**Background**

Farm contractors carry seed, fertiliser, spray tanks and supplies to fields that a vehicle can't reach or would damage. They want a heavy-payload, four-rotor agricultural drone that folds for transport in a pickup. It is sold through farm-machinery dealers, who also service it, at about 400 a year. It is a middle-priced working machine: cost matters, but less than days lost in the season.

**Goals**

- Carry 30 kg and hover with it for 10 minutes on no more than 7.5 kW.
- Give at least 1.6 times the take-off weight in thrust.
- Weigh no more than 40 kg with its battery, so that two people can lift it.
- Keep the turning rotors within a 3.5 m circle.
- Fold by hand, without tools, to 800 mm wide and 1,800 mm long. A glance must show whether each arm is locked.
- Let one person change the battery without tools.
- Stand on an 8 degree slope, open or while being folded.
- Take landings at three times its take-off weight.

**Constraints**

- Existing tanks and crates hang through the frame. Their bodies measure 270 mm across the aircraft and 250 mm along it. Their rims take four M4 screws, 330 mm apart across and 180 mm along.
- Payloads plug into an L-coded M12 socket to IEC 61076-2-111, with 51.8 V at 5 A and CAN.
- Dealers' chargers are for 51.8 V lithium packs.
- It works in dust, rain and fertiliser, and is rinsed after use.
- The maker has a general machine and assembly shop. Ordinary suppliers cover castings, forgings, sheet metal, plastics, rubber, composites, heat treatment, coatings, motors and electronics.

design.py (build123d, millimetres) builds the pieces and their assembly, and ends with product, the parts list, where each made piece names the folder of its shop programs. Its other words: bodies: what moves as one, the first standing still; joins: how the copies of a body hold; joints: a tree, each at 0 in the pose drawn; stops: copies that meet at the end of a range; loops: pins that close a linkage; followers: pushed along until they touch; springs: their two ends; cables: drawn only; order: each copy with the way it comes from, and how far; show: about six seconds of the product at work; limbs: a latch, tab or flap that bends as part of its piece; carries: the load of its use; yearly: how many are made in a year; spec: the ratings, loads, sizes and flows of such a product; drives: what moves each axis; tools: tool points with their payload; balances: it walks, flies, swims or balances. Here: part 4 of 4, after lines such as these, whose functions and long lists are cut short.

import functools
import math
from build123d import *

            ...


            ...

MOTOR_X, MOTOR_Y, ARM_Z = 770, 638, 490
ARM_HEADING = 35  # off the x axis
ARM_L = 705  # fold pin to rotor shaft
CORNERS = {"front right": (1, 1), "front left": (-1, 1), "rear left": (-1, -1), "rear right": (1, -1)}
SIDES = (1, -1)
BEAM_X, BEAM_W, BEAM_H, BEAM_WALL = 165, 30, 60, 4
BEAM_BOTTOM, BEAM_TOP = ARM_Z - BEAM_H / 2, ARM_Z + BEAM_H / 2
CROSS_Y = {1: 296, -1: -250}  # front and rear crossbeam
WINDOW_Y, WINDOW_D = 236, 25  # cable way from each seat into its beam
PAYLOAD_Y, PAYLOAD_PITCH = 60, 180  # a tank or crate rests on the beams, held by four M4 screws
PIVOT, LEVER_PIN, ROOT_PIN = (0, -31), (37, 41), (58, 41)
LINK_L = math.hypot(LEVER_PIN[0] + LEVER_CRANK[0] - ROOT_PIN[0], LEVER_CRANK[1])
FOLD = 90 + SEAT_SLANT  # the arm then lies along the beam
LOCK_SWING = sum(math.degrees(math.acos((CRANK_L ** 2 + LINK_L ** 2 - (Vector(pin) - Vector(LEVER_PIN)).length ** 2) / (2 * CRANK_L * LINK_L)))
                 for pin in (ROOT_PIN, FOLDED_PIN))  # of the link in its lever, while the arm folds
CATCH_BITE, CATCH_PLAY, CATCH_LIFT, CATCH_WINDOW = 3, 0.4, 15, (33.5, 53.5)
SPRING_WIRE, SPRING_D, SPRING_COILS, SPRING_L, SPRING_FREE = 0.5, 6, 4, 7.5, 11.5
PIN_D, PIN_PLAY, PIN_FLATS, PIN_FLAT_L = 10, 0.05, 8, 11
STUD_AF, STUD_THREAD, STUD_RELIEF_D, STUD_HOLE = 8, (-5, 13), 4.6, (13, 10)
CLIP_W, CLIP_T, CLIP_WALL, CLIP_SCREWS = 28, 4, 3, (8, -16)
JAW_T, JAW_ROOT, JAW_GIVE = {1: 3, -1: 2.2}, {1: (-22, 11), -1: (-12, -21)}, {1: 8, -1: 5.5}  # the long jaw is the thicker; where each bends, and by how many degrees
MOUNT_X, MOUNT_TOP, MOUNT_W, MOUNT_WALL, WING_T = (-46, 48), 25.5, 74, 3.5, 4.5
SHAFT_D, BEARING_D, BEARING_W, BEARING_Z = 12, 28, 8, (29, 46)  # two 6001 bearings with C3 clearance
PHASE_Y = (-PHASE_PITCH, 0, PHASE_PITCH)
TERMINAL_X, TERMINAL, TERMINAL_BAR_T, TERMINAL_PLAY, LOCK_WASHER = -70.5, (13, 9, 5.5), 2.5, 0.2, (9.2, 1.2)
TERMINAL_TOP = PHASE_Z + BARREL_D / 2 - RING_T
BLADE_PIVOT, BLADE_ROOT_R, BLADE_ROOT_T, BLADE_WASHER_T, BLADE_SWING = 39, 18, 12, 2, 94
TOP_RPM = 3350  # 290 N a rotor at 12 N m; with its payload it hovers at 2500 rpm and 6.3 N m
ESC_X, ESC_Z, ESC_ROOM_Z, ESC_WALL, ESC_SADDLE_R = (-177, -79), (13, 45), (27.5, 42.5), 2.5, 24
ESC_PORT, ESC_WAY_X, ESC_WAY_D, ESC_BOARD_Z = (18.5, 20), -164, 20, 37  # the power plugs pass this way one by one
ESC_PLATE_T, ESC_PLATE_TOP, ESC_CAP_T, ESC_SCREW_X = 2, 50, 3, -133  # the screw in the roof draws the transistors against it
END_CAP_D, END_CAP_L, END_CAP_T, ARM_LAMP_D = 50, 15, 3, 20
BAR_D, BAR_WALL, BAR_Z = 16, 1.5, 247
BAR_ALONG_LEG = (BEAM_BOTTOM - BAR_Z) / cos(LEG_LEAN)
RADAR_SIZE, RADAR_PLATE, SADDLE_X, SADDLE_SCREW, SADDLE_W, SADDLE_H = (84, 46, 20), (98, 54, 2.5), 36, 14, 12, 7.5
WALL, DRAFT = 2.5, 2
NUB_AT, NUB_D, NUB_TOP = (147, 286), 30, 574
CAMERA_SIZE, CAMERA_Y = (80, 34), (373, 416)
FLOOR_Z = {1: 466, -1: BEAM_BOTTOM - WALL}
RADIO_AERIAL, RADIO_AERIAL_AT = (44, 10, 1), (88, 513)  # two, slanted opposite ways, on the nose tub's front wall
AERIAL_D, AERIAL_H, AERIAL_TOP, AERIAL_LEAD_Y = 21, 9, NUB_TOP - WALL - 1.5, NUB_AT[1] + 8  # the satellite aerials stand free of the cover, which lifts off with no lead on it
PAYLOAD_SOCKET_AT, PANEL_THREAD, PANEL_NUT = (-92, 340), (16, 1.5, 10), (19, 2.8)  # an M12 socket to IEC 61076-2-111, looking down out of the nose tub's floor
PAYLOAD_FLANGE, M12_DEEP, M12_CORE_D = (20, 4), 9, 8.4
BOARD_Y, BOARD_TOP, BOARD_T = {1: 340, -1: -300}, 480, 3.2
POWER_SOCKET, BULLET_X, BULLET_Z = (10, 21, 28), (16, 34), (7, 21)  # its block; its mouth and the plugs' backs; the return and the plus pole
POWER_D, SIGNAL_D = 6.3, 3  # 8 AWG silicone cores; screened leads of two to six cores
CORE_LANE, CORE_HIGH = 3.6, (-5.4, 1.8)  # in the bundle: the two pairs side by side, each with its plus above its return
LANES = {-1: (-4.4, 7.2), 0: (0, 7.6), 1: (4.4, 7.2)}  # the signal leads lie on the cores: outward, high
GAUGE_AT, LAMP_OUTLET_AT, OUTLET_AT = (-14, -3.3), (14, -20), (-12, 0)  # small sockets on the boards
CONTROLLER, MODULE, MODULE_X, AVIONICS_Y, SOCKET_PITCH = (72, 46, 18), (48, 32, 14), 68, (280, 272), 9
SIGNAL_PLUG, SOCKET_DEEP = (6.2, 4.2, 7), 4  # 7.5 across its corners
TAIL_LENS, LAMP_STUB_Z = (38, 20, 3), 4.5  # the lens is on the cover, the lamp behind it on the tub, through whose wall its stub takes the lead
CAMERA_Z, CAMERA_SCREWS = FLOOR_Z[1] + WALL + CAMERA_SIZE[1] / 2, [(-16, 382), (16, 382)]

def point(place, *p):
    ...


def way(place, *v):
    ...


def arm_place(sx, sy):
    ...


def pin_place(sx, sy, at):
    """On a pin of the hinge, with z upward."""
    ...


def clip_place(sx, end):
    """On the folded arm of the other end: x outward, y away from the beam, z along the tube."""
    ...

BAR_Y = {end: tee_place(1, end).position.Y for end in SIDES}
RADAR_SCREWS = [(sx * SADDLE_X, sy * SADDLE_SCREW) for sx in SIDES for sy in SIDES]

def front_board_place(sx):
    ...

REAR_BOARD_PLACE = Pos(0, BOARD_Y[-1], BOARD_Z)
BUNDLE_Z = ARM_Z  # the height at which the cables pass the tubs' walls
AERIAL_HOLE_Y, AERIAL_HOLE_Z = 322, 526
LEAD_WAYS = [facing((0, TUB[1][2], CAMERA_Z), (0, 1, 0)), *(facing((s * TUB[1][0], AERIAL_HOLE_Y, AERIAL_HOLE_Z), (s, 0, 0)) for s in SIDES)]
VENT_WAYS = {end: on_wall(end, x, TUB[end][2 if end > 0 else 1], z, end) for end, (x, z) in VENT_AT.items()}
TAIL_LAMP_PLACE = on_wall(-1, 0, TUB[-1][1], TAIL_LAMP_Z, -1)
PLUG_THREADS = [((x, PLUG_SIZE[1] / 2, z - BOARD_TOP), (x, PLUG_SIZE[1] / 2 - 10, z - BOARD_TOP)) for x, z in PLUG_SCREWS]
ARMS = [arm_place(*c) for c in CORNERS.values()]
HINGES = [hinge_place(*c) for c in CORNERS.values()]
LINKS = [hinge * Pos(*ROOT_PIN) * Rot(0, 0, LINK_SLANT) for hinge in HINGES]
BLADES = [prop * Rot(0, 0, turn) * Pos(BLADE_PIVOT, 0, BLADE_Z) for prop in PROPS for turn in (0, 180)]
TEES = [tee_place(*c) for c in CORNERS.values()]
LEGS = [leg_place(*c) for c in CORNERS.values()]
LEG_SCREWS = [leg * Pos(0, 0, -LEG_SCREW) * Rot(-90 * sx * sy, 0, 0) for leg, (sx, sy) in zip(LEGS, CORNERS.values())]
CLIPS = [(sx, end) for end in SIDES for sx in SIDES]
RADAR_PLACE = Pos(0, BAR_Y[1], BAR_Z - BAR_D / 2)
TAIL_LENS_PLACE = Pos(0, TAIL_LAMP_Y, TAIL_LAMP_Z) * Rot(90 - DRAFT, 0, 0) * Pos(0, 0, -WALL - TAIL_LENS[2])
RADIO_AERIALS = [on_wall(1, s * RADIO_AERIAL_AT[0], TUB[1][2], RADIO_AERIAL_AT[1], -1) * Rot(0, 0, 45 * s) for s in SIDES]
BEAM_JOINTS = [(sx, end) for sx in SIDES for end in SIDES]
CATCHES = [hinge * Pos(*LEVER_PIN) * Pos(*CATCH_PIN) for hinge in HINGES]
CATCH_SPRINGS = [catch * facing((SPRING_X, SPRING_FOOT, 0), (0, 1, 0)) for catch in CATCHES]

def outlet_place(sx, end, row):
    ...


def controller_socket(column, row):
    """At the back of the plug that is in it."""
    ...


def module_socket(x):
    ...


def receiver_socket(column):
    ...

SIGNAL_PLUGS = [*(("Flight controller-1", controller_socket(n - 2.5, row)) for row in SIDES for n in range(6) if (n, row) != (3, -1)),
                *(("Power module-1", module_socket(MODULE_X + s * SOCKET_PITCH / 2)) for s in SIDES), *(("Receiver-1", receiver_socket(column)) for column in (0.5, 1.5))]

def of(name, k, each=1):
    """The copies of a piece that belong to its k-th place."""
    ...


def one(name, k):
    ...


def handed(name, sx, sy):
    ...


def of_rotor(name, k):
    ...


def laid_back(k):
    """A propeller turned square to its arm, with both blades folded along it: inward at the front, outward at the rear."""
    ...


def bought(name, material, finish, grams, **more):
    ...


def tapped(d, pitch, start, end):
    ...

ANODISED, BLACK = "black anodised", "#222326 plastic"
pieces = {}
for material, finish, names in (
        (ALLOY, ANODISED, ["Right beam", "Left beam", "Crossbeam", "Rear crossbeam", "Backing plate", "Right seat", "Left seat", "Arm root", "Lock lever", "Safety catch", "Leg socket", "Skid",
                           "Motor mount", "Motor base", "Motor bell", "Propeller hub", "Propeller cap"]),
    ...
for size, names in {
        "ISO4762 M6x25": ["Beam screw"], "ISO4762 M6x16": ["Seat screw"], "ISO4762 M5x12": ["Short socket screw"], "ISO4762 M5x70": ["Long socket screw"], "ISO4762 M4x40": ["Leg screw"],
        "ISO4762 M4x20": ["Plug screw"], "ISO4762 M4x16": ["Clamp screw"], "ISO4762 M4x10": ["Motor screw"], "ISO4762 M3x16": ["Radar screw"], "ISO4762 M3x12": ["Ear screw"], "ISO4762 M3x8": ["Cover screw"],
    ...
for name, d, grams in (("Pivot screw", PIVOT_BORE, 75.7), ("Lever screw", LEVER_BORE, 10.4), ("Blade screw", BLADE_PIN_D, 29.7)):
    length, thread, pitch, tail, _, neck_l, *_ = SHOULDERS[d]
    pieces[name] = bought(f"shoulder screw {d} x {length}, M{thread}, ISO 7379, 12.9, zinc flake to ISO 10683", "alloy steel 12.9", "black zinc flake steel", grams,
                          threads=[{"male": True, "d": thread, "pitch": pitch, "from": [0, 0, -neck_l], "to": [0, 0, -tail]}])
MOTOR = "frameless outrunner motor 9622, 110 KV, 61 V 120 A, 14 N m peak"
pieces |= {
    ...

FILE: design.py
    "Stator": bought(MOTOR, "laminated silicon steel", "steel", 610),
    "Stator windings": bought(MOTOR, "copper, varnished", "copper", 220),
    "Magnet ring": bought(MOTOR, "steel ring with neodymium magnets", "#26272a paint", 215),
    "Speed controller": bought("field-oriented speed controller module, 61 V 120 A, 180 A peak in a phase, speed-governed, CAN, potted, with three M5 phase terminals", "glass-epoxy board", "green", 115,
                               threads=[tapped(3, 0.5, (ESC_SCREW_X, 0, ESC_ROOM_Z[1] - 0.2), (ESC_SCREW_X, 0, ESC_BOARD_Z)),
                                        *(tapped(5, 0.8, (TERMINAL_X, y, TERMINAL_TOP), (TERMINAL_X, y, TERMINAL_TOP - TERMINAL[2])) for y in PHASE_Y)]),
    "Phase lug": bought("ring terminal 8 mm2, M5, narrow tongue, JIS C 2805, with a glue-lined heat-shrink sleeve", "copper, tinned", "tin", 2.4),
    "Terminal screw": bought("button head screw M5 x 8 with captive spring washer", "steel 10.9", "zinc steel", 2.4,
                             threads=[{"male": True, "d": 5, "pitch": 0.8, "from": [0, 0, 0], "to": [0, 0, LOCK_WASHER[1] - 8]}]),
    "Arm lamp": bought("LED navigation lamp 12 V 1 W, 20 mm", "polycarbonate", "#3a3c40 plastic", 5),
    "Tail lamp": bought("LED status lamp module 61 V 0.5 W", "polycarbonate", "white plastic", 4),
    "Battery": bought("managed lithium battery 14S 51.8 V 30 Ah, 500 A peak, with protection, thermistor, current shunt, CAN, switch and sprung latches", "PC-ABS case, lithium pouch cells", "#2c2d30 plastic", 10400),
    "Battery plug": bought("battery blade connector 300 A, 500 A peak, with four signal contacts, board pins and four M4 inserts", "PA66 and gilded copper", BLACK, 120, threads=[tapped(4, 0.7, *ends) for ends in PLUG_THREADS]),
    "Power socket": bought("two-pole board socket for 7 mm bullet plugs, 150 A", "PA66 and gilded brass", "#f0b020 plastic", 22),
    "Power plug": bought("7 mm bullet plug 150 A, male, in a housing 13 across", "PA66 and gilded brass", "#c0281e plastic", 9),
    "Return plug": bought("7 mm bullet plug 150 A, female, in a housing 13 across", "PA66 and gilded brass", BLACK, 9),
    "Grommet": bought("slit multi-cable grommet for a 25 mm hole, 4 x 6.3 and 3 x 3, 2.5 mm panel", "rubber", "black rubber", 4.5, flexible=True),
    "Spacer seal": bought("silicone sleeve 7 x 10 x 5, stretched over an 8 mm spacer", "silicone", "black rubber", 0.2, flexible=True),
    "Breather": bought("push-in pressure vent with PTFE membrane, for a 10 mm hole", "TPE", "black rubber", 0.8, flexible=True),
    "Controller bush": bought("slit rubber cable bush for a 20 mm hole, 20 x 17.4 x 11", "rubber", "black rubber", 1, flexible=True),
    "Lead seal": bought("slit rubber grommet for an 8 mm hole, tight on a 3 mm lead, 2 mm panel", "rubber", "black rubber", 0.4, flexible=True),
    "Lead sleeve": bought("slit rubber cable sleeve for an 8 mm hole, bore 5, 5 long", "rubber", "black rubber", 0.2, flexible=True),
    "Signal plug": bought("latching crimp plug, 4-pole, 1.25 mm pitch, keyed, 100 V 2 A", "PBT and gilded bronze", "white plastic", 0.2),
    "Payload socket": bought("circular connector M12 L, 4 pins, panel, front mount, 63 V, 12 A, IP67, with leads", "brass, nickel plated", "nickel", 17,
                             threads=[{"male": True, "d": PANEL_THREAD[0], "pitch": PANEL_THREAD[1], "from": [0, 0, 0], "to": [0, 0, -PANEL_THREAD[2]]},
                                      tapped(12, 1, (0, 0, PAYLOAD_FLANGE[1]), (0, 0, PAYLOAD_FLANGE[1] - M12_DEEP))]),
    "Socket nut": bought("thin panel nut M16x1.5, hexagon 19, 2.8 thick, brass", "brass", "nickel", 3.09, threads=[tapped(*PANEL_THREAD[:2], (0, 0, 0), (0, 0, PANEL_NUT[1]))]),
    "Socket cap": bought("screw cap for an M12 socket, IP67", "pa66", BLACK, 1.2, threads=[{"male": True, "d": 12, "pitch": 1, "from": [0, 0, 0], "to": [0, 0, 2 - M12_DEEP]}]),
    "Flight controller": bought("flight controller with inertial unit, compass and barometer, 12 V 5 W, CAN", "aluminium case", "grey anodised", 90),
    "Power module": bought("power module 61 V to 12 V 3 A", "aluminium case", "grey anodised", 40),
    "Receiver": bought("radio and video link receiver 2.4 GHz, 12 V 3 W", "ABS case", BLACK, 30),
    "Radio aerial": bought("2.4 GHz strip dipole aerial, self-adhesive, with coaxial lead", "glass-epoxy strip", BLACK, 2),
    "Satellite aerial": bought("GNSS receiver with patch aerial, 5 V 0.3 W", "ceramic and ABS", BLACK, 12),
    "Camera": bought("pilot's camera with two lamps, 12 V 4 W", "ABS case", "#303134 plastic", 85, threads=[tapped(3, 0.5, (*p, FLOOR_Z[1] + WALL), (*p, FLOOR_Z[1] + WALL + 7)) for p in CAMERA_SCREWS]),
    "Height radar": bought("24 GHz height radar, 12 V 2 W, CAN", "ABS case", BLACK, 90, threads=[tapped(3, 0.5, (*p, 0), (*p, -8)) for p in RADAR_SCREWS]),
}
for name, threads in {
        "Lock stud": [{"male": True, "d": 6, "pitch": 1, "from": [0, 0, STUD_THREAD[0]], "to": [0, 0, STUD_THREAD[1] - 2]}],
        "Short pin": [tapped(6, 1, (-PIN_D / 2, 0, 0), (PIN_D / 2, 0, 0))]}.items():
    pieces[name]["threads"] = threads

UP, DOWN = (0, 0, 1), (0, 0, -1)


def put(names, direction=None, travel=60, **more):
    step = {"put": [names] if isinstance(names, str) else names, **more}
    return step | {"from": list(direction), "travel": travel} if direction else step


def group(name, steps, direction, travel):
    return [{"group": name, "steps": steps}, put("@" + name, direction, travel)]


bodies, joints, loops, stops, drives, springs, limbs, followers = {"frame": ["Right beam-1"]}, [], [], [], [], [], [], []
joins = [["Battery-1", "Battery rail-1", "snap"], ["Battery-1", "Battery rail-2", "snap"], ["Battery plug-1", "Rear board-1", "solder"], ["Tail lens-1", "Tail cover-1", "glue"],
         ["Tail lamp-1", "Tail tray-1", "glue"], *([name, "Nose tray-1", "glue"] for name in of("Radio aerial", 0, 2)),
         *([one("Beam dowel", n), ("Crossbeam-1", "Rear crossbeam-1")[n // 2 % 2], "press"] for n in range(8)),
         *([name + "-1", "Nose tray-1", "glue"] for name in ("Flight controller", "Power module", "Receiver")),  # on foam tape
         *([name, "Nose tray-1", "glue"] for name in of("Satellite aerial", 0, 2)),
         *([one("Signal plug", n), unit, "press"] for n, (unit, _) in enumerate(SIGNAL_PLUGS)),  # their latches aren't drawn
         *([name, "Crossbar-1", "clamp"] for name in [*of("Radar saddle", 0, 2), "Radar plate-1"]),
         ["Lead sleeve-1", "Skid-1", "press"], ["Lead sleeve-2", "Crossbar-1", "press"], ["Lead sleeve-3", "Right beam-1", "press"],
         *([one("Foot", n), one("Skid", n // 2), "press"] for n in range(4)),
         *([one("Cover insert", n), ("Nose cover-1", "Tail cover-1")[n // 4], "press"] for n in range(8)),  # set hot
         *([name, "Nose tray-1", "press"] for name in [*of("Grommet", 0, 2), *of("Lead seal", 0, 3), "Breather-1"]), ["Plug seal-1", "Tail cover-1", "press"],
         *([name, "Tail tray-1", "press"] for name in [*of("Grommet", 1, 2), *of("Spacer seal", 0, 4), "Breather-2"]),
         *([one("Power socket", n), one("Front board", n // 2) if n < 4 else "Rear board-1", "solder"] for n in range(8)),
         *([one(plug, n), one("Power socket", n), "press"] for plug in ("Power plug", "Return plug") for n in range(8))]  # held by their sprung contacts

order = []
for k, (sx, end) in enumerate(BEAM_JOINTS):
    if k < 2:
        dowelled = [put("Crossbeam-1" if end > 0 else "Rear crossbeam-1"), put(of("Beam dowel", k, 2), (1, 0, 0), 20), put(of("Beam dowel", k + 2, 2), (-1, 0, 0), 20)]
        order += [*dowelled, put("Right beam-1", (1, 0, 0))] if end > 0 else group("rear crossbeam", dowelled, (-1, 0, 0), 60)
    order += [put("Left beam-1", (-1, 0, 0))] * (k == 2) + [put(one("Backing plate", k), (0, end, 0)), put(of("Beam screw", k, 4), (sx, 0, 0))]
for n, (sx, end) in enumerate(CLIPS):
    out = (sx, 0, 0)
    order += [put(one("Window liner", n), out, 20), put(handed("seat", sx, end), out, 80), put(of("Seat screw", list(CORNERS.values()).index((sx, end)), 4), (-sx, 0, 0)),
              put(one("Front clip" if end > 0 else "Rear clip", n % 2), out), put(of("Clip screw", n, 2), out, 30)]

gear = [put("Skid-1"), put(of("Foot", 0, 2), along="Skid-1"), put("Lead sleeve-1", way(TEES[0], 1, 0, 0), 10), put("Skid-2", (-1, 0, 0)), put(of("Foot", 1, 2), along="Skid-2"),
        put("Crossbar-1", (0, 1, 0)), put("Lead sleeve-2", DOWN, 10), put("Crossbar-2", (0, -1, 0))]
for k, (sx, sy) in enumerate(CORNERS.values()):
    skid, bar = one("Skid", sx < 0), one("Crossbar", sy < 0)
    gear += [put(one("Leg socket", k), way(LEGS[k], 0, 0, 1)), put(one("Leg screw", k), way(LEG_SCREWS[k], 0, 0, 1)), put(one("Leg nut", k), way(LEG_SCREWS[k], 0, 0, -1), 20),
             put(one("Tee body", k), way(TEES[k], 0, 0, -1), 30), put(one("Tee cap", k), way(TEES[k], 0, 0, 1), 30), put(of("Tee screw", k, 3), way(TEES[k], 0, 0, 1), 30)]
    joins += [[one(half, k), tube, "clamp"] for half in ("Tee cap", "Tee body") for tube in (skid, bar)]
gear += [put(of("Radar saddle", 0, 2), UP), put("Radar plate-1", DOWN), put("Height radar-1", DOWN), put(of("Radar screw", 0, 4), UP)]
order += [put("Lead sleeve-3", DOWN, 10), *group("landing gear", gear, DOWN, 100), put(of("Short socket screw", 0, 4), UP, 80), put(of("Long socket screw", 0, 4), UP, 80)]

cradle = [put("Cradle floor-1"), put(of("Cradle side", 0, 2), UP, 30)]
for n, sx in enumerate(SIDES):
    cradle += [put(of("Floor screw", n, 2), (-sx, 0, 0), 20), put(of("Floor nut", n, 2), (sx, 0, 0), 20), put(one("Battery rail", n), (-sx, 0, 0)), put(of("Rail screw", n, 3), (sx, 0, 0), 30)]
order += [*group("cradle", cradle, UP, 260), put(of("Hanger", 0, 4), UP), *(put(of("Hanger screw", n, 4), (-sx, 0, 0)) for n, sx in enumerate(SIDES))]

nose, tail = [put("Nose tray-1")], [put("Tail tray-1")]
for n, sx in enumerate(SIDES):
    nose += [put(one("Grommet", n), (sx, 0, 0), 15), *group(f"front board {n + 1}", [put(one("Front board", n)), put(of("Power socket", n, 2), UP, 20)], UP, 90)]
    tail += [put(one("Grommet", n + 2), (-sx, 0, 0), 15)]
nose += [put(one("Lead seal", n), way(place, 0, 0, 1), 8) for n, place in enumerate(LEAD_WAYS)]
nose += [put("Payload socket-1", DOWN, 20), put("Socket nut-1", UP, 20), put("Socket cap-1", DOWN, 20), put(of("Satellite aerial", 0, 2), UP, 20)]
nose += [put("Breather-1", way(VENT_WAYS[1], 0, 0, 1), 10), put(of("Radio aerial", 0, 2), way(RADIO_AERIALS[0], 0, 0, 1), 5)]
tail += [put(["Breather-2", "Tail lamp-1"], way(TAIL_LAMP_PLACE, 0, 0, 1), 10), put(of("Spacer seal", 0, 4), (0, 1, 0), 10)]
nose += [put(of("Board screw", 0, 4), UP, 90), put("Camera-1", (0, 1, 0)), put(of("Camera screw", 0, 2), DOWN, 20)]
tail += [*group("rear board", [put("Rear board-1"), put(of("Power socket", 1, 4) + ["Battery plug-1"], UP, 20)], UP, 60), put(of("Board screw", 1, 4), UP, 80),
         put(of("Plug spacer", 0, 4), (0, 1, 0), 15)]
order += [*group("nose tray", nose, UP, 100), put(of("Tray screw", 0, 2), UP), put(["Flight controller-1", "Power module-1", "Receiver-1"], UP),
          put(of("Signal plug", 0, len(SIGNAL_PLUGS)), path=[[0, 10, 0], [0, 0, 30]]),
          *group("tail tray", tail, (0, -1, 0), 100), put(of("Plug screw", 0, 4), (0, 1, 0)), put(of("Tray screw", 1, 2), DOWN, 30)]

propellers = []
for k, (corner, (sx, sy)) in enumerate(CORNERS.items()):
    arm, hinge, link, tube, seat = ARMS[k], HINGES[k], LINKS[k], handed("tube", sx, sy), handed("seat", sx, sy)
    a = lambda name: one(name, k)
    out, across, pin = way(arm, 1, 0, 0), way(arm, 0, 1, 0), way(pin_place(sx, sy, PIVOT), 0, 0, 1)
    horn_bushes = of("Lever bush", k, 2)
    outer, inner, bushes, blades = of("Bearing outer ring", k, 2), of("Bearing inner ring", k, 2), of("Pivot bush", k, 2), of_rotor("blade", k)
    straps, lugs = of("Controller strap", k, 2), of("Phase lug", k, 3)
    mouldings = list(zip(of("Blade bush", k, 2), of_rotor("core", k), blades))
    bodies |= {
        f"{corner} arm": [tube, *bushes, *outer, *straps, *lugs, *of("Terminal screw", k, 3), *of("Ear screw", k, 2), *of("Ear nut", k, 2),
                          *of("Case screw", k, 4), *of("Strap screw", k, 4), *of("Clamp screw", k, 3), *of("Motor screw", k, 4), *of("Root screw", k, 2), *map(a, (
            "Arm root", "Root liner", "Controller case", "Speed controller", "Driver screw", "Controller plate", "Lead guard", "Terminal boot", "Status window", "Controller pad", "Controller bush",
            "Motor mount", "Key screw", "Arm cap", "Cap screw", "Arm lamp", "Motor base", "Wave washer", "Stator", "Stator windings"))],
        f"{corner} lever": [*map(a, ("Lock lever", "Lever screw", "Lever nut", "Catch pin", "Catch spring"))],
        f"{corner} catch": [a("Safety catch")],
        f"{corner} link": [*map(a, ("Lock stud", "Short pin", "Long pin", "Stud screw"))],
        f"{corner} rotor": [*inner, *of("Hub screw", k, 4), *of("Blade washer", k, 4), *of("Blade screw", k, 2), *of("Blade nut", k, 2), *map(a, ("Motor bell", "Magnet ring", "Motor shaft", "Circlip", "Propeller hub", "Propeller cap"))],
        **{f"{corner} blade {n + 1}": list(names[::-1]) for n, names in enumerate(mouldings)}}
    joins += [[tube, a("Arm root"), "glue"], [a("Motor mount"), tube, "clamp"], *([name, tube, "clamp"] for name in straps), [a("Controller pad"), a("Controller case"), "glue"],
              [a("Speed controller"), a("Controller case"), "glue"],  # potted in
              [a("Status window"), a("Controller case"), "glue"], [a("Arm lamp"), a("Arm cap"), "glue"],
              [a("Controller bush"), a("Controller case"), "press"], *([name, seat, "press"] for name in horn_bushes),
              [a("Stator"), a("Motor base"), "glue"], [a("Magnet ring"), a("Motor bell"), "glue"], [a("Motor shaft"), a("Motor bell"), "press"],
              *([name, a("Arm root"), "press"] for name in bushes), [outer[0], a("Motor base"), "press"], *([name, a("Motor shaft"), "press"] for name in inner),
              [a("Catch pin"), a("Lock lever"), "press"], *([name, a("Stator windings"), "crimp"] for name in lugs), [a("Terminal boot"), a("Lead guard"), "snap"],
              *([*pair, "overmould"] for bush, core, name in mouldings for pair in ((core, bush), (name, core), (name, bush)))]

    # The blades are laid along the arm, and on each side the front arm folds before the rear one. The lock holds an arm open, the clip holds it folded.
    ahead = list(CORNERS)[3 - k]
    stowed = laid_back(k) | laid_back(3 - k) | {f"{corner} catch": CATCH_LIFT} | ({f"{ahead} catch": CATCH_LIFT, f"{ahead} lock": LOCK_SWING} if sy < 0 else {})
    clip = one("Rear clip" if sy > 0 else "Front clip", sx < 0)
    for name, s in ((f"{corner} far jaw", 1), (f"{corner} near jaw", -1)):
        jaw = clip_place(sx, -sy) * Pos(*JAW_ROOT[s])
        limbs += [{"name": name, "of": clip, "box": [[JAW_ROOT[s][0], 26 * s - 14, -CLIP_W], [30, 26 * s + 14, CLIP_W]], "at": jaw.position, "axis": way(jaw, 0, 0, s), "range": [0, JAW_GIVE[s]]}]
        followers += [{"joint": name, "between": [clip, tube], "toward": -1}]
    axis = way(hinge, 0, 0, 1)
    # Fold, lever and lock are one four-bar linkage. The lever has no stops of its own: it lifts by 30 degrees, then follows the arm to -66
    joints += [
        {"name": f"{corner} fold", "type": "hinge", "on": "frame", "moves": f"{corner} arm", "at": point(hinge, *PIVOT), "axis": -axis, "range": [0, FOLD],
         "after": stowed | {f"{corner} lock": 10}, "holds_by": [a("Lock lever"), a("Arm root")]},
        {"name": f"{corner} lever", "type": "hinge", "on": "frame", "moves": f"{corner} lever", "at": point(hinge, *LEVER_PIN), "axis": axis},
        {"name": f"{corner} lock", "type": "hinge", "on": f"{corner} lever", "moves": f"{corner} link", "at": point(link, LINK_L, 0), "axis": axis, "range": [0, LOCK_SWING], "after": stowed,
         "holds_by": [clip, tube]},
        {"name": f"{corner} catch", "type": "hinge", "on": f"{corner} lever", "moves": f"{corner} catch", "at": CATCHES[k].position, "axis": axis, "range": [0, CATCH_LIFT]},
        {"name": f"{corner} rotor", "type": "hinge", "on": f"{corner} arm", "moves": f"{corner} rotor", "at": point(arm, 0, 0, sum(BEARING_Z) / 2), "axis": UP if k % 2 else DOWN},
        *({"name": f"{corner} blade {n + 1} fold", "type": "hinge", "on": f"{corner} rotor", "moves": f"{corner} blade {n + 1}", "at": BLADES[2 * k + n].position, "axis": UP,
           "range": [-BLADE_SWING, BLADE_SWING], "holds_by": [one("Blade washer", 4 * k + 2 * n + 1), name]} for n, name in enumerate(blades))]
    loops += [{"between": [f"{corner} link", f"{corner} arm"], "at": link.position, "axis": axis}]
    stops += [{"joint": f"{corner} fold", "at": 0, "between": [a("Arm root"), seat]},
              {"joint": f"{corner} fold", "at": FOLD, "between": [tube, clip]},
              {"joint": f"{corner} lock", "at": 0, "between": [a("Lock lever"), a("Arm root")]},
              *({"joint": f"{corner} catch", "at": at, "between": [a("Safety catch"), a("Lock lever")]} for at in (0, CATCH_LIFT))]
    springs += [{"copy": a("Catch spring"), "from": [f"{corner} catch", CATCH_SPRINGS[k].position], "to": [f"{corner} lever", point(CATCH_SPRINGS[k], 0, 0, SPRING_L)]}]
    drives += [{"joint": f"{corner} rotor", "by": [a("Stator"), a("Magnet ring")], "rated": 8, "peak": 14, "speed": TOP_RPM * 6, "brake": False}]

    # The upper bearing is pressed on the shaft and slides into the base; the shaft enters the lower one while a sleeve backs its inner ring. No force passes the balls.
    bell = [put(a("Motor bell")), put(a("Motor shaft"), UP), put([outer[1], inner[1]], DOWN, 40), put(a("Magnet ring"), DOWN, 30)]
    motor = [put(a("Motor base")), put([outer[0], inner[0]], DOWN, 20), put(a("Wave washer"), UP, 20), put([a("Stator"), a("Stator windings")], UP, 40), put(lugs, -out, 20),
             *group(f"{corner} bell", bell, UP, 50), put(a("Circlip"), DOWN, 10), put(a("Motor mount"), DOWN, 20), put(of("Motor screw", k, 4), DOWN, 20)]
    controller = [put(a("Controller case")), put(a("Controller bush"), DOWN, 20), put(a("Speed controller"), out, 110), put(a("Driver screw"), UP, 20),
                  put(a("Controller plate"), -out, 20), put(of("Case screw", 2 * k, 2), -out, 20),
                  put(a("Lead guard"), out, 30), put(of("Case screw", 2 * k + 1, 2), out, 40), put(a("Status window"), UP, 10), put(a("Controller pad"), DOWN, 20)]
    whole_arm = [put(a("Arm root")), put(bushes[0], axis, 20), put(bushes[1], -axis, 20), put(a("Root liner"), out, 80), put(tube, out, 80),
                 *(put(name, axis * s, 20) for name, s in zip(of("Root screw", k, 2), SIDES)),
                 put(a("Short pin"), axis, 40), put(a("Lock stud"), way(link, 1, 0, 0), 30),
                 *group(f"{corner} controller", controller, UP, 40),
                 *(step for n, s in enumerate(SIDES) for step in (put(straps[n], across * s, 30), put(of("Strap screw", 2 * k + n, 2), across * s, 20))),
                 *group(f"{corner} motor", motor, out, 110), put(a("Key screw"), -across, 20), put(of("Clamp screw", k, 3), -across, 30),
                 put(of("Terminal screw", k, 3), UP, 30),  # while the strap is still slack, so that the controller finds its place and the tails take no strain
                 put(of("Ear screw", k, 2), -across, 30), put(of("Ear nut", k, 2), across, 20), put(a("Terminal boot"), UP, 30),
                 put(a("Arm cap"), out, 20), put([a("Cap screw"), a("Arm lamp")], out, 20)]
    inside = way(hinge, 0, -1, 0)
    lever = [put(a("Lock lever")), put(a("Catch spring"), inside, 30), put(a("Safety catch"), inside, 40), put(a("Catch pin"), axis, 40), put(a("Long pin"), axis, 40)]
    order += [put(horn_bushes[0], axis, 20), put(horn_bushes[1], -axis, 20),
              *group(f"{corner} arm unit", whole_arm, out, 80), put(a("Pivot screw"), -pin, 85), put(a("Pivot nut"), pin, 20),
              *group(f"{corner} lever unit", lever, out, 130),
              put(a("Lever screw"), -pin, 50), put(a("Lever nut"), pin, 20), put(a("Stud screw"), way(link, 1, 0, 0), 40)]
    washers = of("Blade washer", k, 4)
    propeller = [put(a("Propeller hub")), put(washers[::2], UP, 20)]
    for bush, core, name in mouldings:
        propeller += group(f"moulded {name}", [put(bush), put(core, UP, 20), put(name, UP, 20)], UP, 30)
    propeller += [put(washers[1::2], UP, 20), put(a("Propeller cap"), UP, 20), put(of("Blade screw", k, 2), UP, 40), put(of("Blade nut", k, 2), DOWN, 20)]
    propellers += [*group(f"{corner} propeller", propeller, UP, 20), put(of("Hub screw", k, 4), UP)]

order += [put(of(plug, n, 2), path=[[SIDES[n % 2] * 13, 0, 0], [0, 0, 80]]) for plug in ("Return plug", "Power plug") for n in range(4)]
order += [put(["Nose gasket-1", "Tail gasket-1"], UP, 40),
          *group("nose cover", [put("Nose cover-1"), put(of("Cover insert", 0, 4), DOWN, 120)], UP, 130),
          *group("tail cover", [put("Tail cover-1"), put([*of("Cover insert", 1, 4), "Plug seal-1"], DOWN, 90), put("Tail lens-1", way(TAIL_LENS_PLACE, 0, 0, -1), 15)], UP, 110),
          put(of("Cover screw", 0, 8), DOWN, 180), put(of("Roof screw", 0, 3), UP, 30), *propellers, put("Battery-1", UP, 280)]

# ---- Cables
CORES = list(zip(("black rubber", "red rubber"), BULLET_Z, CORE_HIGH))  # on its socket, and in the bundle
BUNDLE_X, FOLD_LANE, SLACK = 165.5, 4, 18
LAMP_WIRE_D, LAMP_PITCH, COAX_D = 1.5, 2.5, 1.5
OVER_SOCKETS_Z, LOOP_Y = 516, 317


def lead(d, finish, *runs):
    """A cable through runs (body, corners), bent at each corner to 3.2 diameters."""
    corners = [(body, Vector(p)) for body, points in runs for p in points]
    ways = [(b - a).normalized() for (_, a), (_, b) in zip(corners, corners[1:])]
    through = [[*corners[0], ways[0]]]
    for (before, _), (body, p), into, out in zip(corners, corners[1:], ways, ways[1:]):
        reach = 3.2 * d * tan(into.get_angle(out) / 2)
        through += [[before, p - into * reach, into], [body, p + out * reach, out]] if reach > 1 else [[body, p, (into + out).normalized()]]
    return {"d": d, "finish": finish, "through": through + [[*corners[-1], ways[-1]]]}


def into_beam(sx, end, lane, high, start_x):
    """Through a tub's grommet and round into the open end of a side beam."""
    return [(sx * x, BOARD_Y[end] + end * lane, BUNDLE_Z + high) for x in (start_x, BUNDLE_X + lane)]


def from_outlet(sx, end, row, pole, high):
    plug = outlet_place(sx, end, row) * Pos(BULLET_X[1], 0, pole)
    return [plug.position, point(plug, 6, 0, 0), *into_beam(sx, end, row * CORE_LANE, high, 109)]


def down_arm(corner, lane, high, x, y):
    """Through both liners at the fold and along the tube, in waves that pay out as it folds, up to the speed controller. One braided sleeve holds an arm's three together"""
    sx, sy = CORNERS[corner]
    arm, side, window = arm_place(sx, sy), -sx * sy, sy * (WINDOW_Y - 2)
    line = point(arm, 0, side * FOLD_LANE, high)
    bend = line + way(arm, 1, 0, 0) * ((window - line.Y) / (sy * sin(ARM_HEADING)))
    waves = [(-590 + 50 * n, side * SLACK * (-1) ** (n + 1), high) for n in range(8)]
    tube = [(70 - ARM_L, side * FOLD_LANE, high), *waves, (ESC_WAY_X - 36, y, high), (ESC_WAY_X + x, y, high), (ESC_WAY_X + x, y, ESC_BOARD_Z)]
    return ("frame", [(sx * (BUNDLE_X + lane), window, ARM_Z + high)]), (f"{corner} arm", [bend, *(point(arm, *p) for p in tube)])


def from_controller(sx, lane):
    start, (out, high) = controller_socket(sx * (1.5 - lane), 1), LANES[lane]
    return [start, *((x, BOARD_Y[1] + out, start.Z) for x in (start.X, sx * 86)), *into_beam(sx, 1, out, high, 111)]


def to_aerial(s):
    start, y, z = controller_socket(s * 1.5, -1), AERIAL_HOLE_Y, AERIAL_HOLE_Z
    return [start, (start.X, y, start.Z), (s * 34, y, start.Z), (s * 55, y, 534), (s * 92, y, 534), (s * 110, y, z),
            (s * NUB_AT[0], y, z), (s * NUB_AT[0], AERIAL_LEAD_Y, z), (s * NUB_AT[0], AERIAL_LEAD_Y, AERIAL_TOP - AERIAL_H)]


def from_payload_socket(s):
    """Up between the two pairs of cores, and over the board's sockets."""
    x, y = PAYLOAD_SOCKET_AT[0], PAYLOAD_SOCKET_AT[1] + s * 2
    return [(x, y, FLOOR_Z[1] + PANEL_THREAD[2]), (x, y, BUNDLE_Z), (x + OVER_SOCKETS_Z - BUNDLE_Z, y, OVER_SOCKETS_Z)]


def over(a, b, y):
    """A loop in front of two sockets."""
    return [a, (a.X, y, a.Z), (b.X, y, b.Z), b]


def to_radio_aerial(column, aerial):
    start, end = receiver_socket(column) - Vector(0, SIGNAL_PLUG[2], 0), point(aerial, 0, 0, RADIO_AERIAL[2])
    y = end.Y - 6
    across = [(start.X, y, start.Z), (end.X, y, start.Z)] if start.X * end.X < 0 else [(start.X, y - 20, start.Z), (end.X, y, start.Z)]
    return [start, *across, (end.X, y, end.Z), end]


# Rails
#   51.8 V (42 to 61 V): the battery, 145 A in hover and 436 A at full thrust, through its own 500 A protection and switch and the blade plug to the rear board.
#     That feeds the rear arms and, by a pair of 8 AWG cores in each side beam, the two front boards, which feed the front arms: 120 A at most for each, through 150 A plugs.
#   51.8 V, 5 A: the payload's socket under the nose, by a pair of 1 mm2 cores from the fused outlet of the left front board.
#   12 V, 3 A: the power module, from a 5 A fuse on the right front board, to the flight controller, which feeds receiver, radar and (at 5 V) both satellite aerials.
#     The receiver feeds the camera and takes its video; a coaxial lead goes to each of its two aerials.
# Drivers
#   Each motor: its 120 A speed controller on the arm, by three 8 mm2 tails with ring lugs on M5 terminals, 66 A in hover and 130 A at full thrust;
#     it runs without an encoder or a brake and governs the speed, the winding reaches top speed on a sagged pack, and the propeller cools both.
#   Each speed controller: two 8 AWG cores with a plug each, and a CAN lead from the flight controller. It feeds its arm's lamp with 12 V.
#   Battery: its CAN pair passes the blade plug and the rear board, and runs with the board's voltage gauge in one lead to the flight controller.
#     The pack reports its current, charge, cell voltages, temperature and warnings; the flight controller holds the sum under 450 A, and lands on a warning.
#     While the drives are armed, only a short circuit makes the pack cut off.
#   Payload: a CAN lead from the flight controller to its socket. Tail lamp: two wires from a fused outlet of the rear board.
#   Camera, radar and satellite aerials: each on a lead of its own, whose plug passes every 8 mm way; the slit seals go on afterwards.
#   Stop: a radio command cuts all four drives; the battery's switch, or unlatching the battery and lifting it out, isolates the aircraft.
cables = []
for arm, (corner, (sx, sy)) in zip(ARMS, CORNERS.items()):
    for finish, pole, high in CORES:
        cables += [lead(POWER_D, finish, ("frame", from_outlet(sx, sy, 1, pole, high)), *down_arm(corner, CORE_LANE, high, sum(CORE_HIGH) / 2 - high, 0))]
        if sy > 0:
            cables += [lead(POWER_D, finish, ("frame", from_outlet(sx, -1, -1, pole, high) + from_outlet(sx, 1, -1, pole, high)[::-1]))]
    lane = 0 if sy > 0 else -1
    cables += [lead(SIGNAL_D, "grey rubber", ("frame", from_controller(sx, lane)), *down_arm(corner, *LANES[lane], 0, 6))]
    lamp = [(ESC_WAY_X, -6, ESC_BOARD_Z), (ESC_WAY_X, -6, 0), (MOUNT_X[1] + END_CAP_L - 8, -6, 0)]
    cables += [lead(SIGNAL_D, "black rubber", (f"{corner} arm", [point(arm, *p) for p in lamp]))]

out, high = LANES[1]
leg = LEGS[0]
gauge, outlet, camera = point(REAR_BOARD_PLACE, *GAUGE_AT), point(front_board_place(1), *OUTLET_AT), receiver_socket(0.5)
lamp, lamp_outlet = point(TAIL_LAMP_PLACE, 0, LAMP_STUB_Z, -3), point(REAR_BOARD_PLACE, *LAMP_OUTLET_AT, BOARD_T)
supply, payload = module_socket(MODULE_X + SOCKET_PITCH / 2), controller_socket(-0.5, -1)
cables += [lead(SIGNAL_D, "black rubber", ("frame", points)) for points in (
    [*from_controller(1, 1)[:-1], (BEAM_X + 9, BOARD_Y[1] + out, BUNDLE_Z + high), (BEAM_X + 9, CROSS_Y[1] + 2, BUNDLE_Z + high), (BEAM_X + 9, CROSS_Y[1], BUNDLE_Z - 10),
     (BEAM_X, CROSS_Y[1], BEAM_BOTTOM + 11), *(point(leg, *p) for p in ((0, 0, 0), (0, 0, -10), (5, 0, -20), (5, 0, -32), (0, 0, -60), (0, 0, -BAR_ALONG_LEG))),
     (60, BAR_Y[1], BAR_Z), (40, BAR_Y[1], BAR_Z + 4), (0, BAR_Y[1], BAR_Z + 4), point(RADAR_PLACE, 0, 0, -RADAR_PLATE[2])],
    [*from_controller(-1, 1), *((-BUNDLE_X - out, y, BUNDLE_Z + z) for y, z in ((300, high), (270, 12), (-255, 12), (-275, high))), *into_beam(-1, -1, out, high, -gauge.X)[::-1], (gauge.X, gauge.Y, BOARD_TOP)],
    [(outlet.X, outlet.Y, BOARD_TOP), (outlet.X, outlet.Y, OVER_SOCKETS_Z), (supply.X, 345, OVER_SOCKETS_Z), (supply.X, 325, supply.Z), supply],
    [*from_payload_socket(1), (-outlet.X, outlet.Y, OVER_SOCKETS_Z), (-outlet.X, outlet.Y, BOARD_TOP)],
    [*from_payload_socket(-1), (-44, 330, OVER_SOCKETS_Z), (payload.X, 330, payload.Z), payload],
    over(module_socket(MODULE_X - SOCKET_PITCH / 2), controller_socket(2.5, -1), LOOP_Y),
    over(receiver_socket(1.5), controller_socket(-2.5, -1), LOOP_Y),
    [camera, (camera.X, 352, camera.Z), (0, 352, camera.Z), (0, 352, CAMERA_Z), (0, CAMERA_Y[0], CAMERA_Z)],
    *map(to_aerial, SIDES))]
cables += [lead(COAX_D, "black rubber", ("frame", to_radio_aerial(column, aerial))) for column, aerial in zip((-0.5, -1.5), RADIO_AERIALS)]
for (finish, *_), s in zip(CORES, SIDES):
    x, pin, top = -s * LAMP_PITCH / 2, lamp_outlet + Vector(s * LAMP_PITCH / 2, 0, 0), 500 + s * LAMP_PITCH / 2
    cables += [lead(LAMP_WIRE_D, finish, ("frame", [(x, lamp.Y, lamp.Z), (x, pin.Y, lamp.Z), (x, pin.Y, top), (pin.X, pin.Y, top), pin]))]


rotors = [f"{corner} rotor" for corner in CORNERS]
stowed = {joint: angle + 1440 * (joint in rotors) for k in range(4) for joint, angle in laid_back(k).items()} | {f"{corner} catch": CATCH_LIFT for corner in CORNERS}
# It is folded one side after the other; with only the two front arms folded it would also stand on an 8 degree slope.
folding = [["front right lock"], ["rear right lock", "front left lock"], ["rear left lock"]]
product = {
    "name": "Heavy-payload folding quadrotor",
    "yearly": 400,
    "pieces": pieces, "bodies": bodies, "joins": joins, "joints": joints, "loops": loops, "stops": stops, "drives": drives, "cables": cables, "order": order,
    "limbs": limbs, "followers": followers, "springs": springs,
    "balances": True,
    "tools": [{"on": "Right beam-1", "at": [0, PAYLOAD_Y, BEAM_TOP], "payload_kg": 30}],
    "carries": [{"on": ["Right beam-1", "Left beam-1"], "newtons": 295}],
    "show": [{"move": dict.fromkeys(rotors, 1440), "seconds": 2.5},
             {"move": stowed, "seconds": 0.5}, *({"move": dict.fromkeys(locks, LOCK_SWING), "seconds": 0.7} for locks in folding),
             *({"move": dict.fromkeys(locks, 0), "seconds": 0.4} for locks in folding[::-1]), {"move": dict.fromkeys(stowed, 0) | dict.fromkeys(rotors, 1440), "seconds": 0.4}],
    "spec": {"grams": 34000, "volts": 51.8, "watts": 7500, "run_hours": 0.17,
             "loads": [{"on": "Motor base-1", "newtons": 290, "way": UP, "at": point(ARMS[0], 0, 0, MOUNT_TOP)}]},  # one rotor's full thrust
}
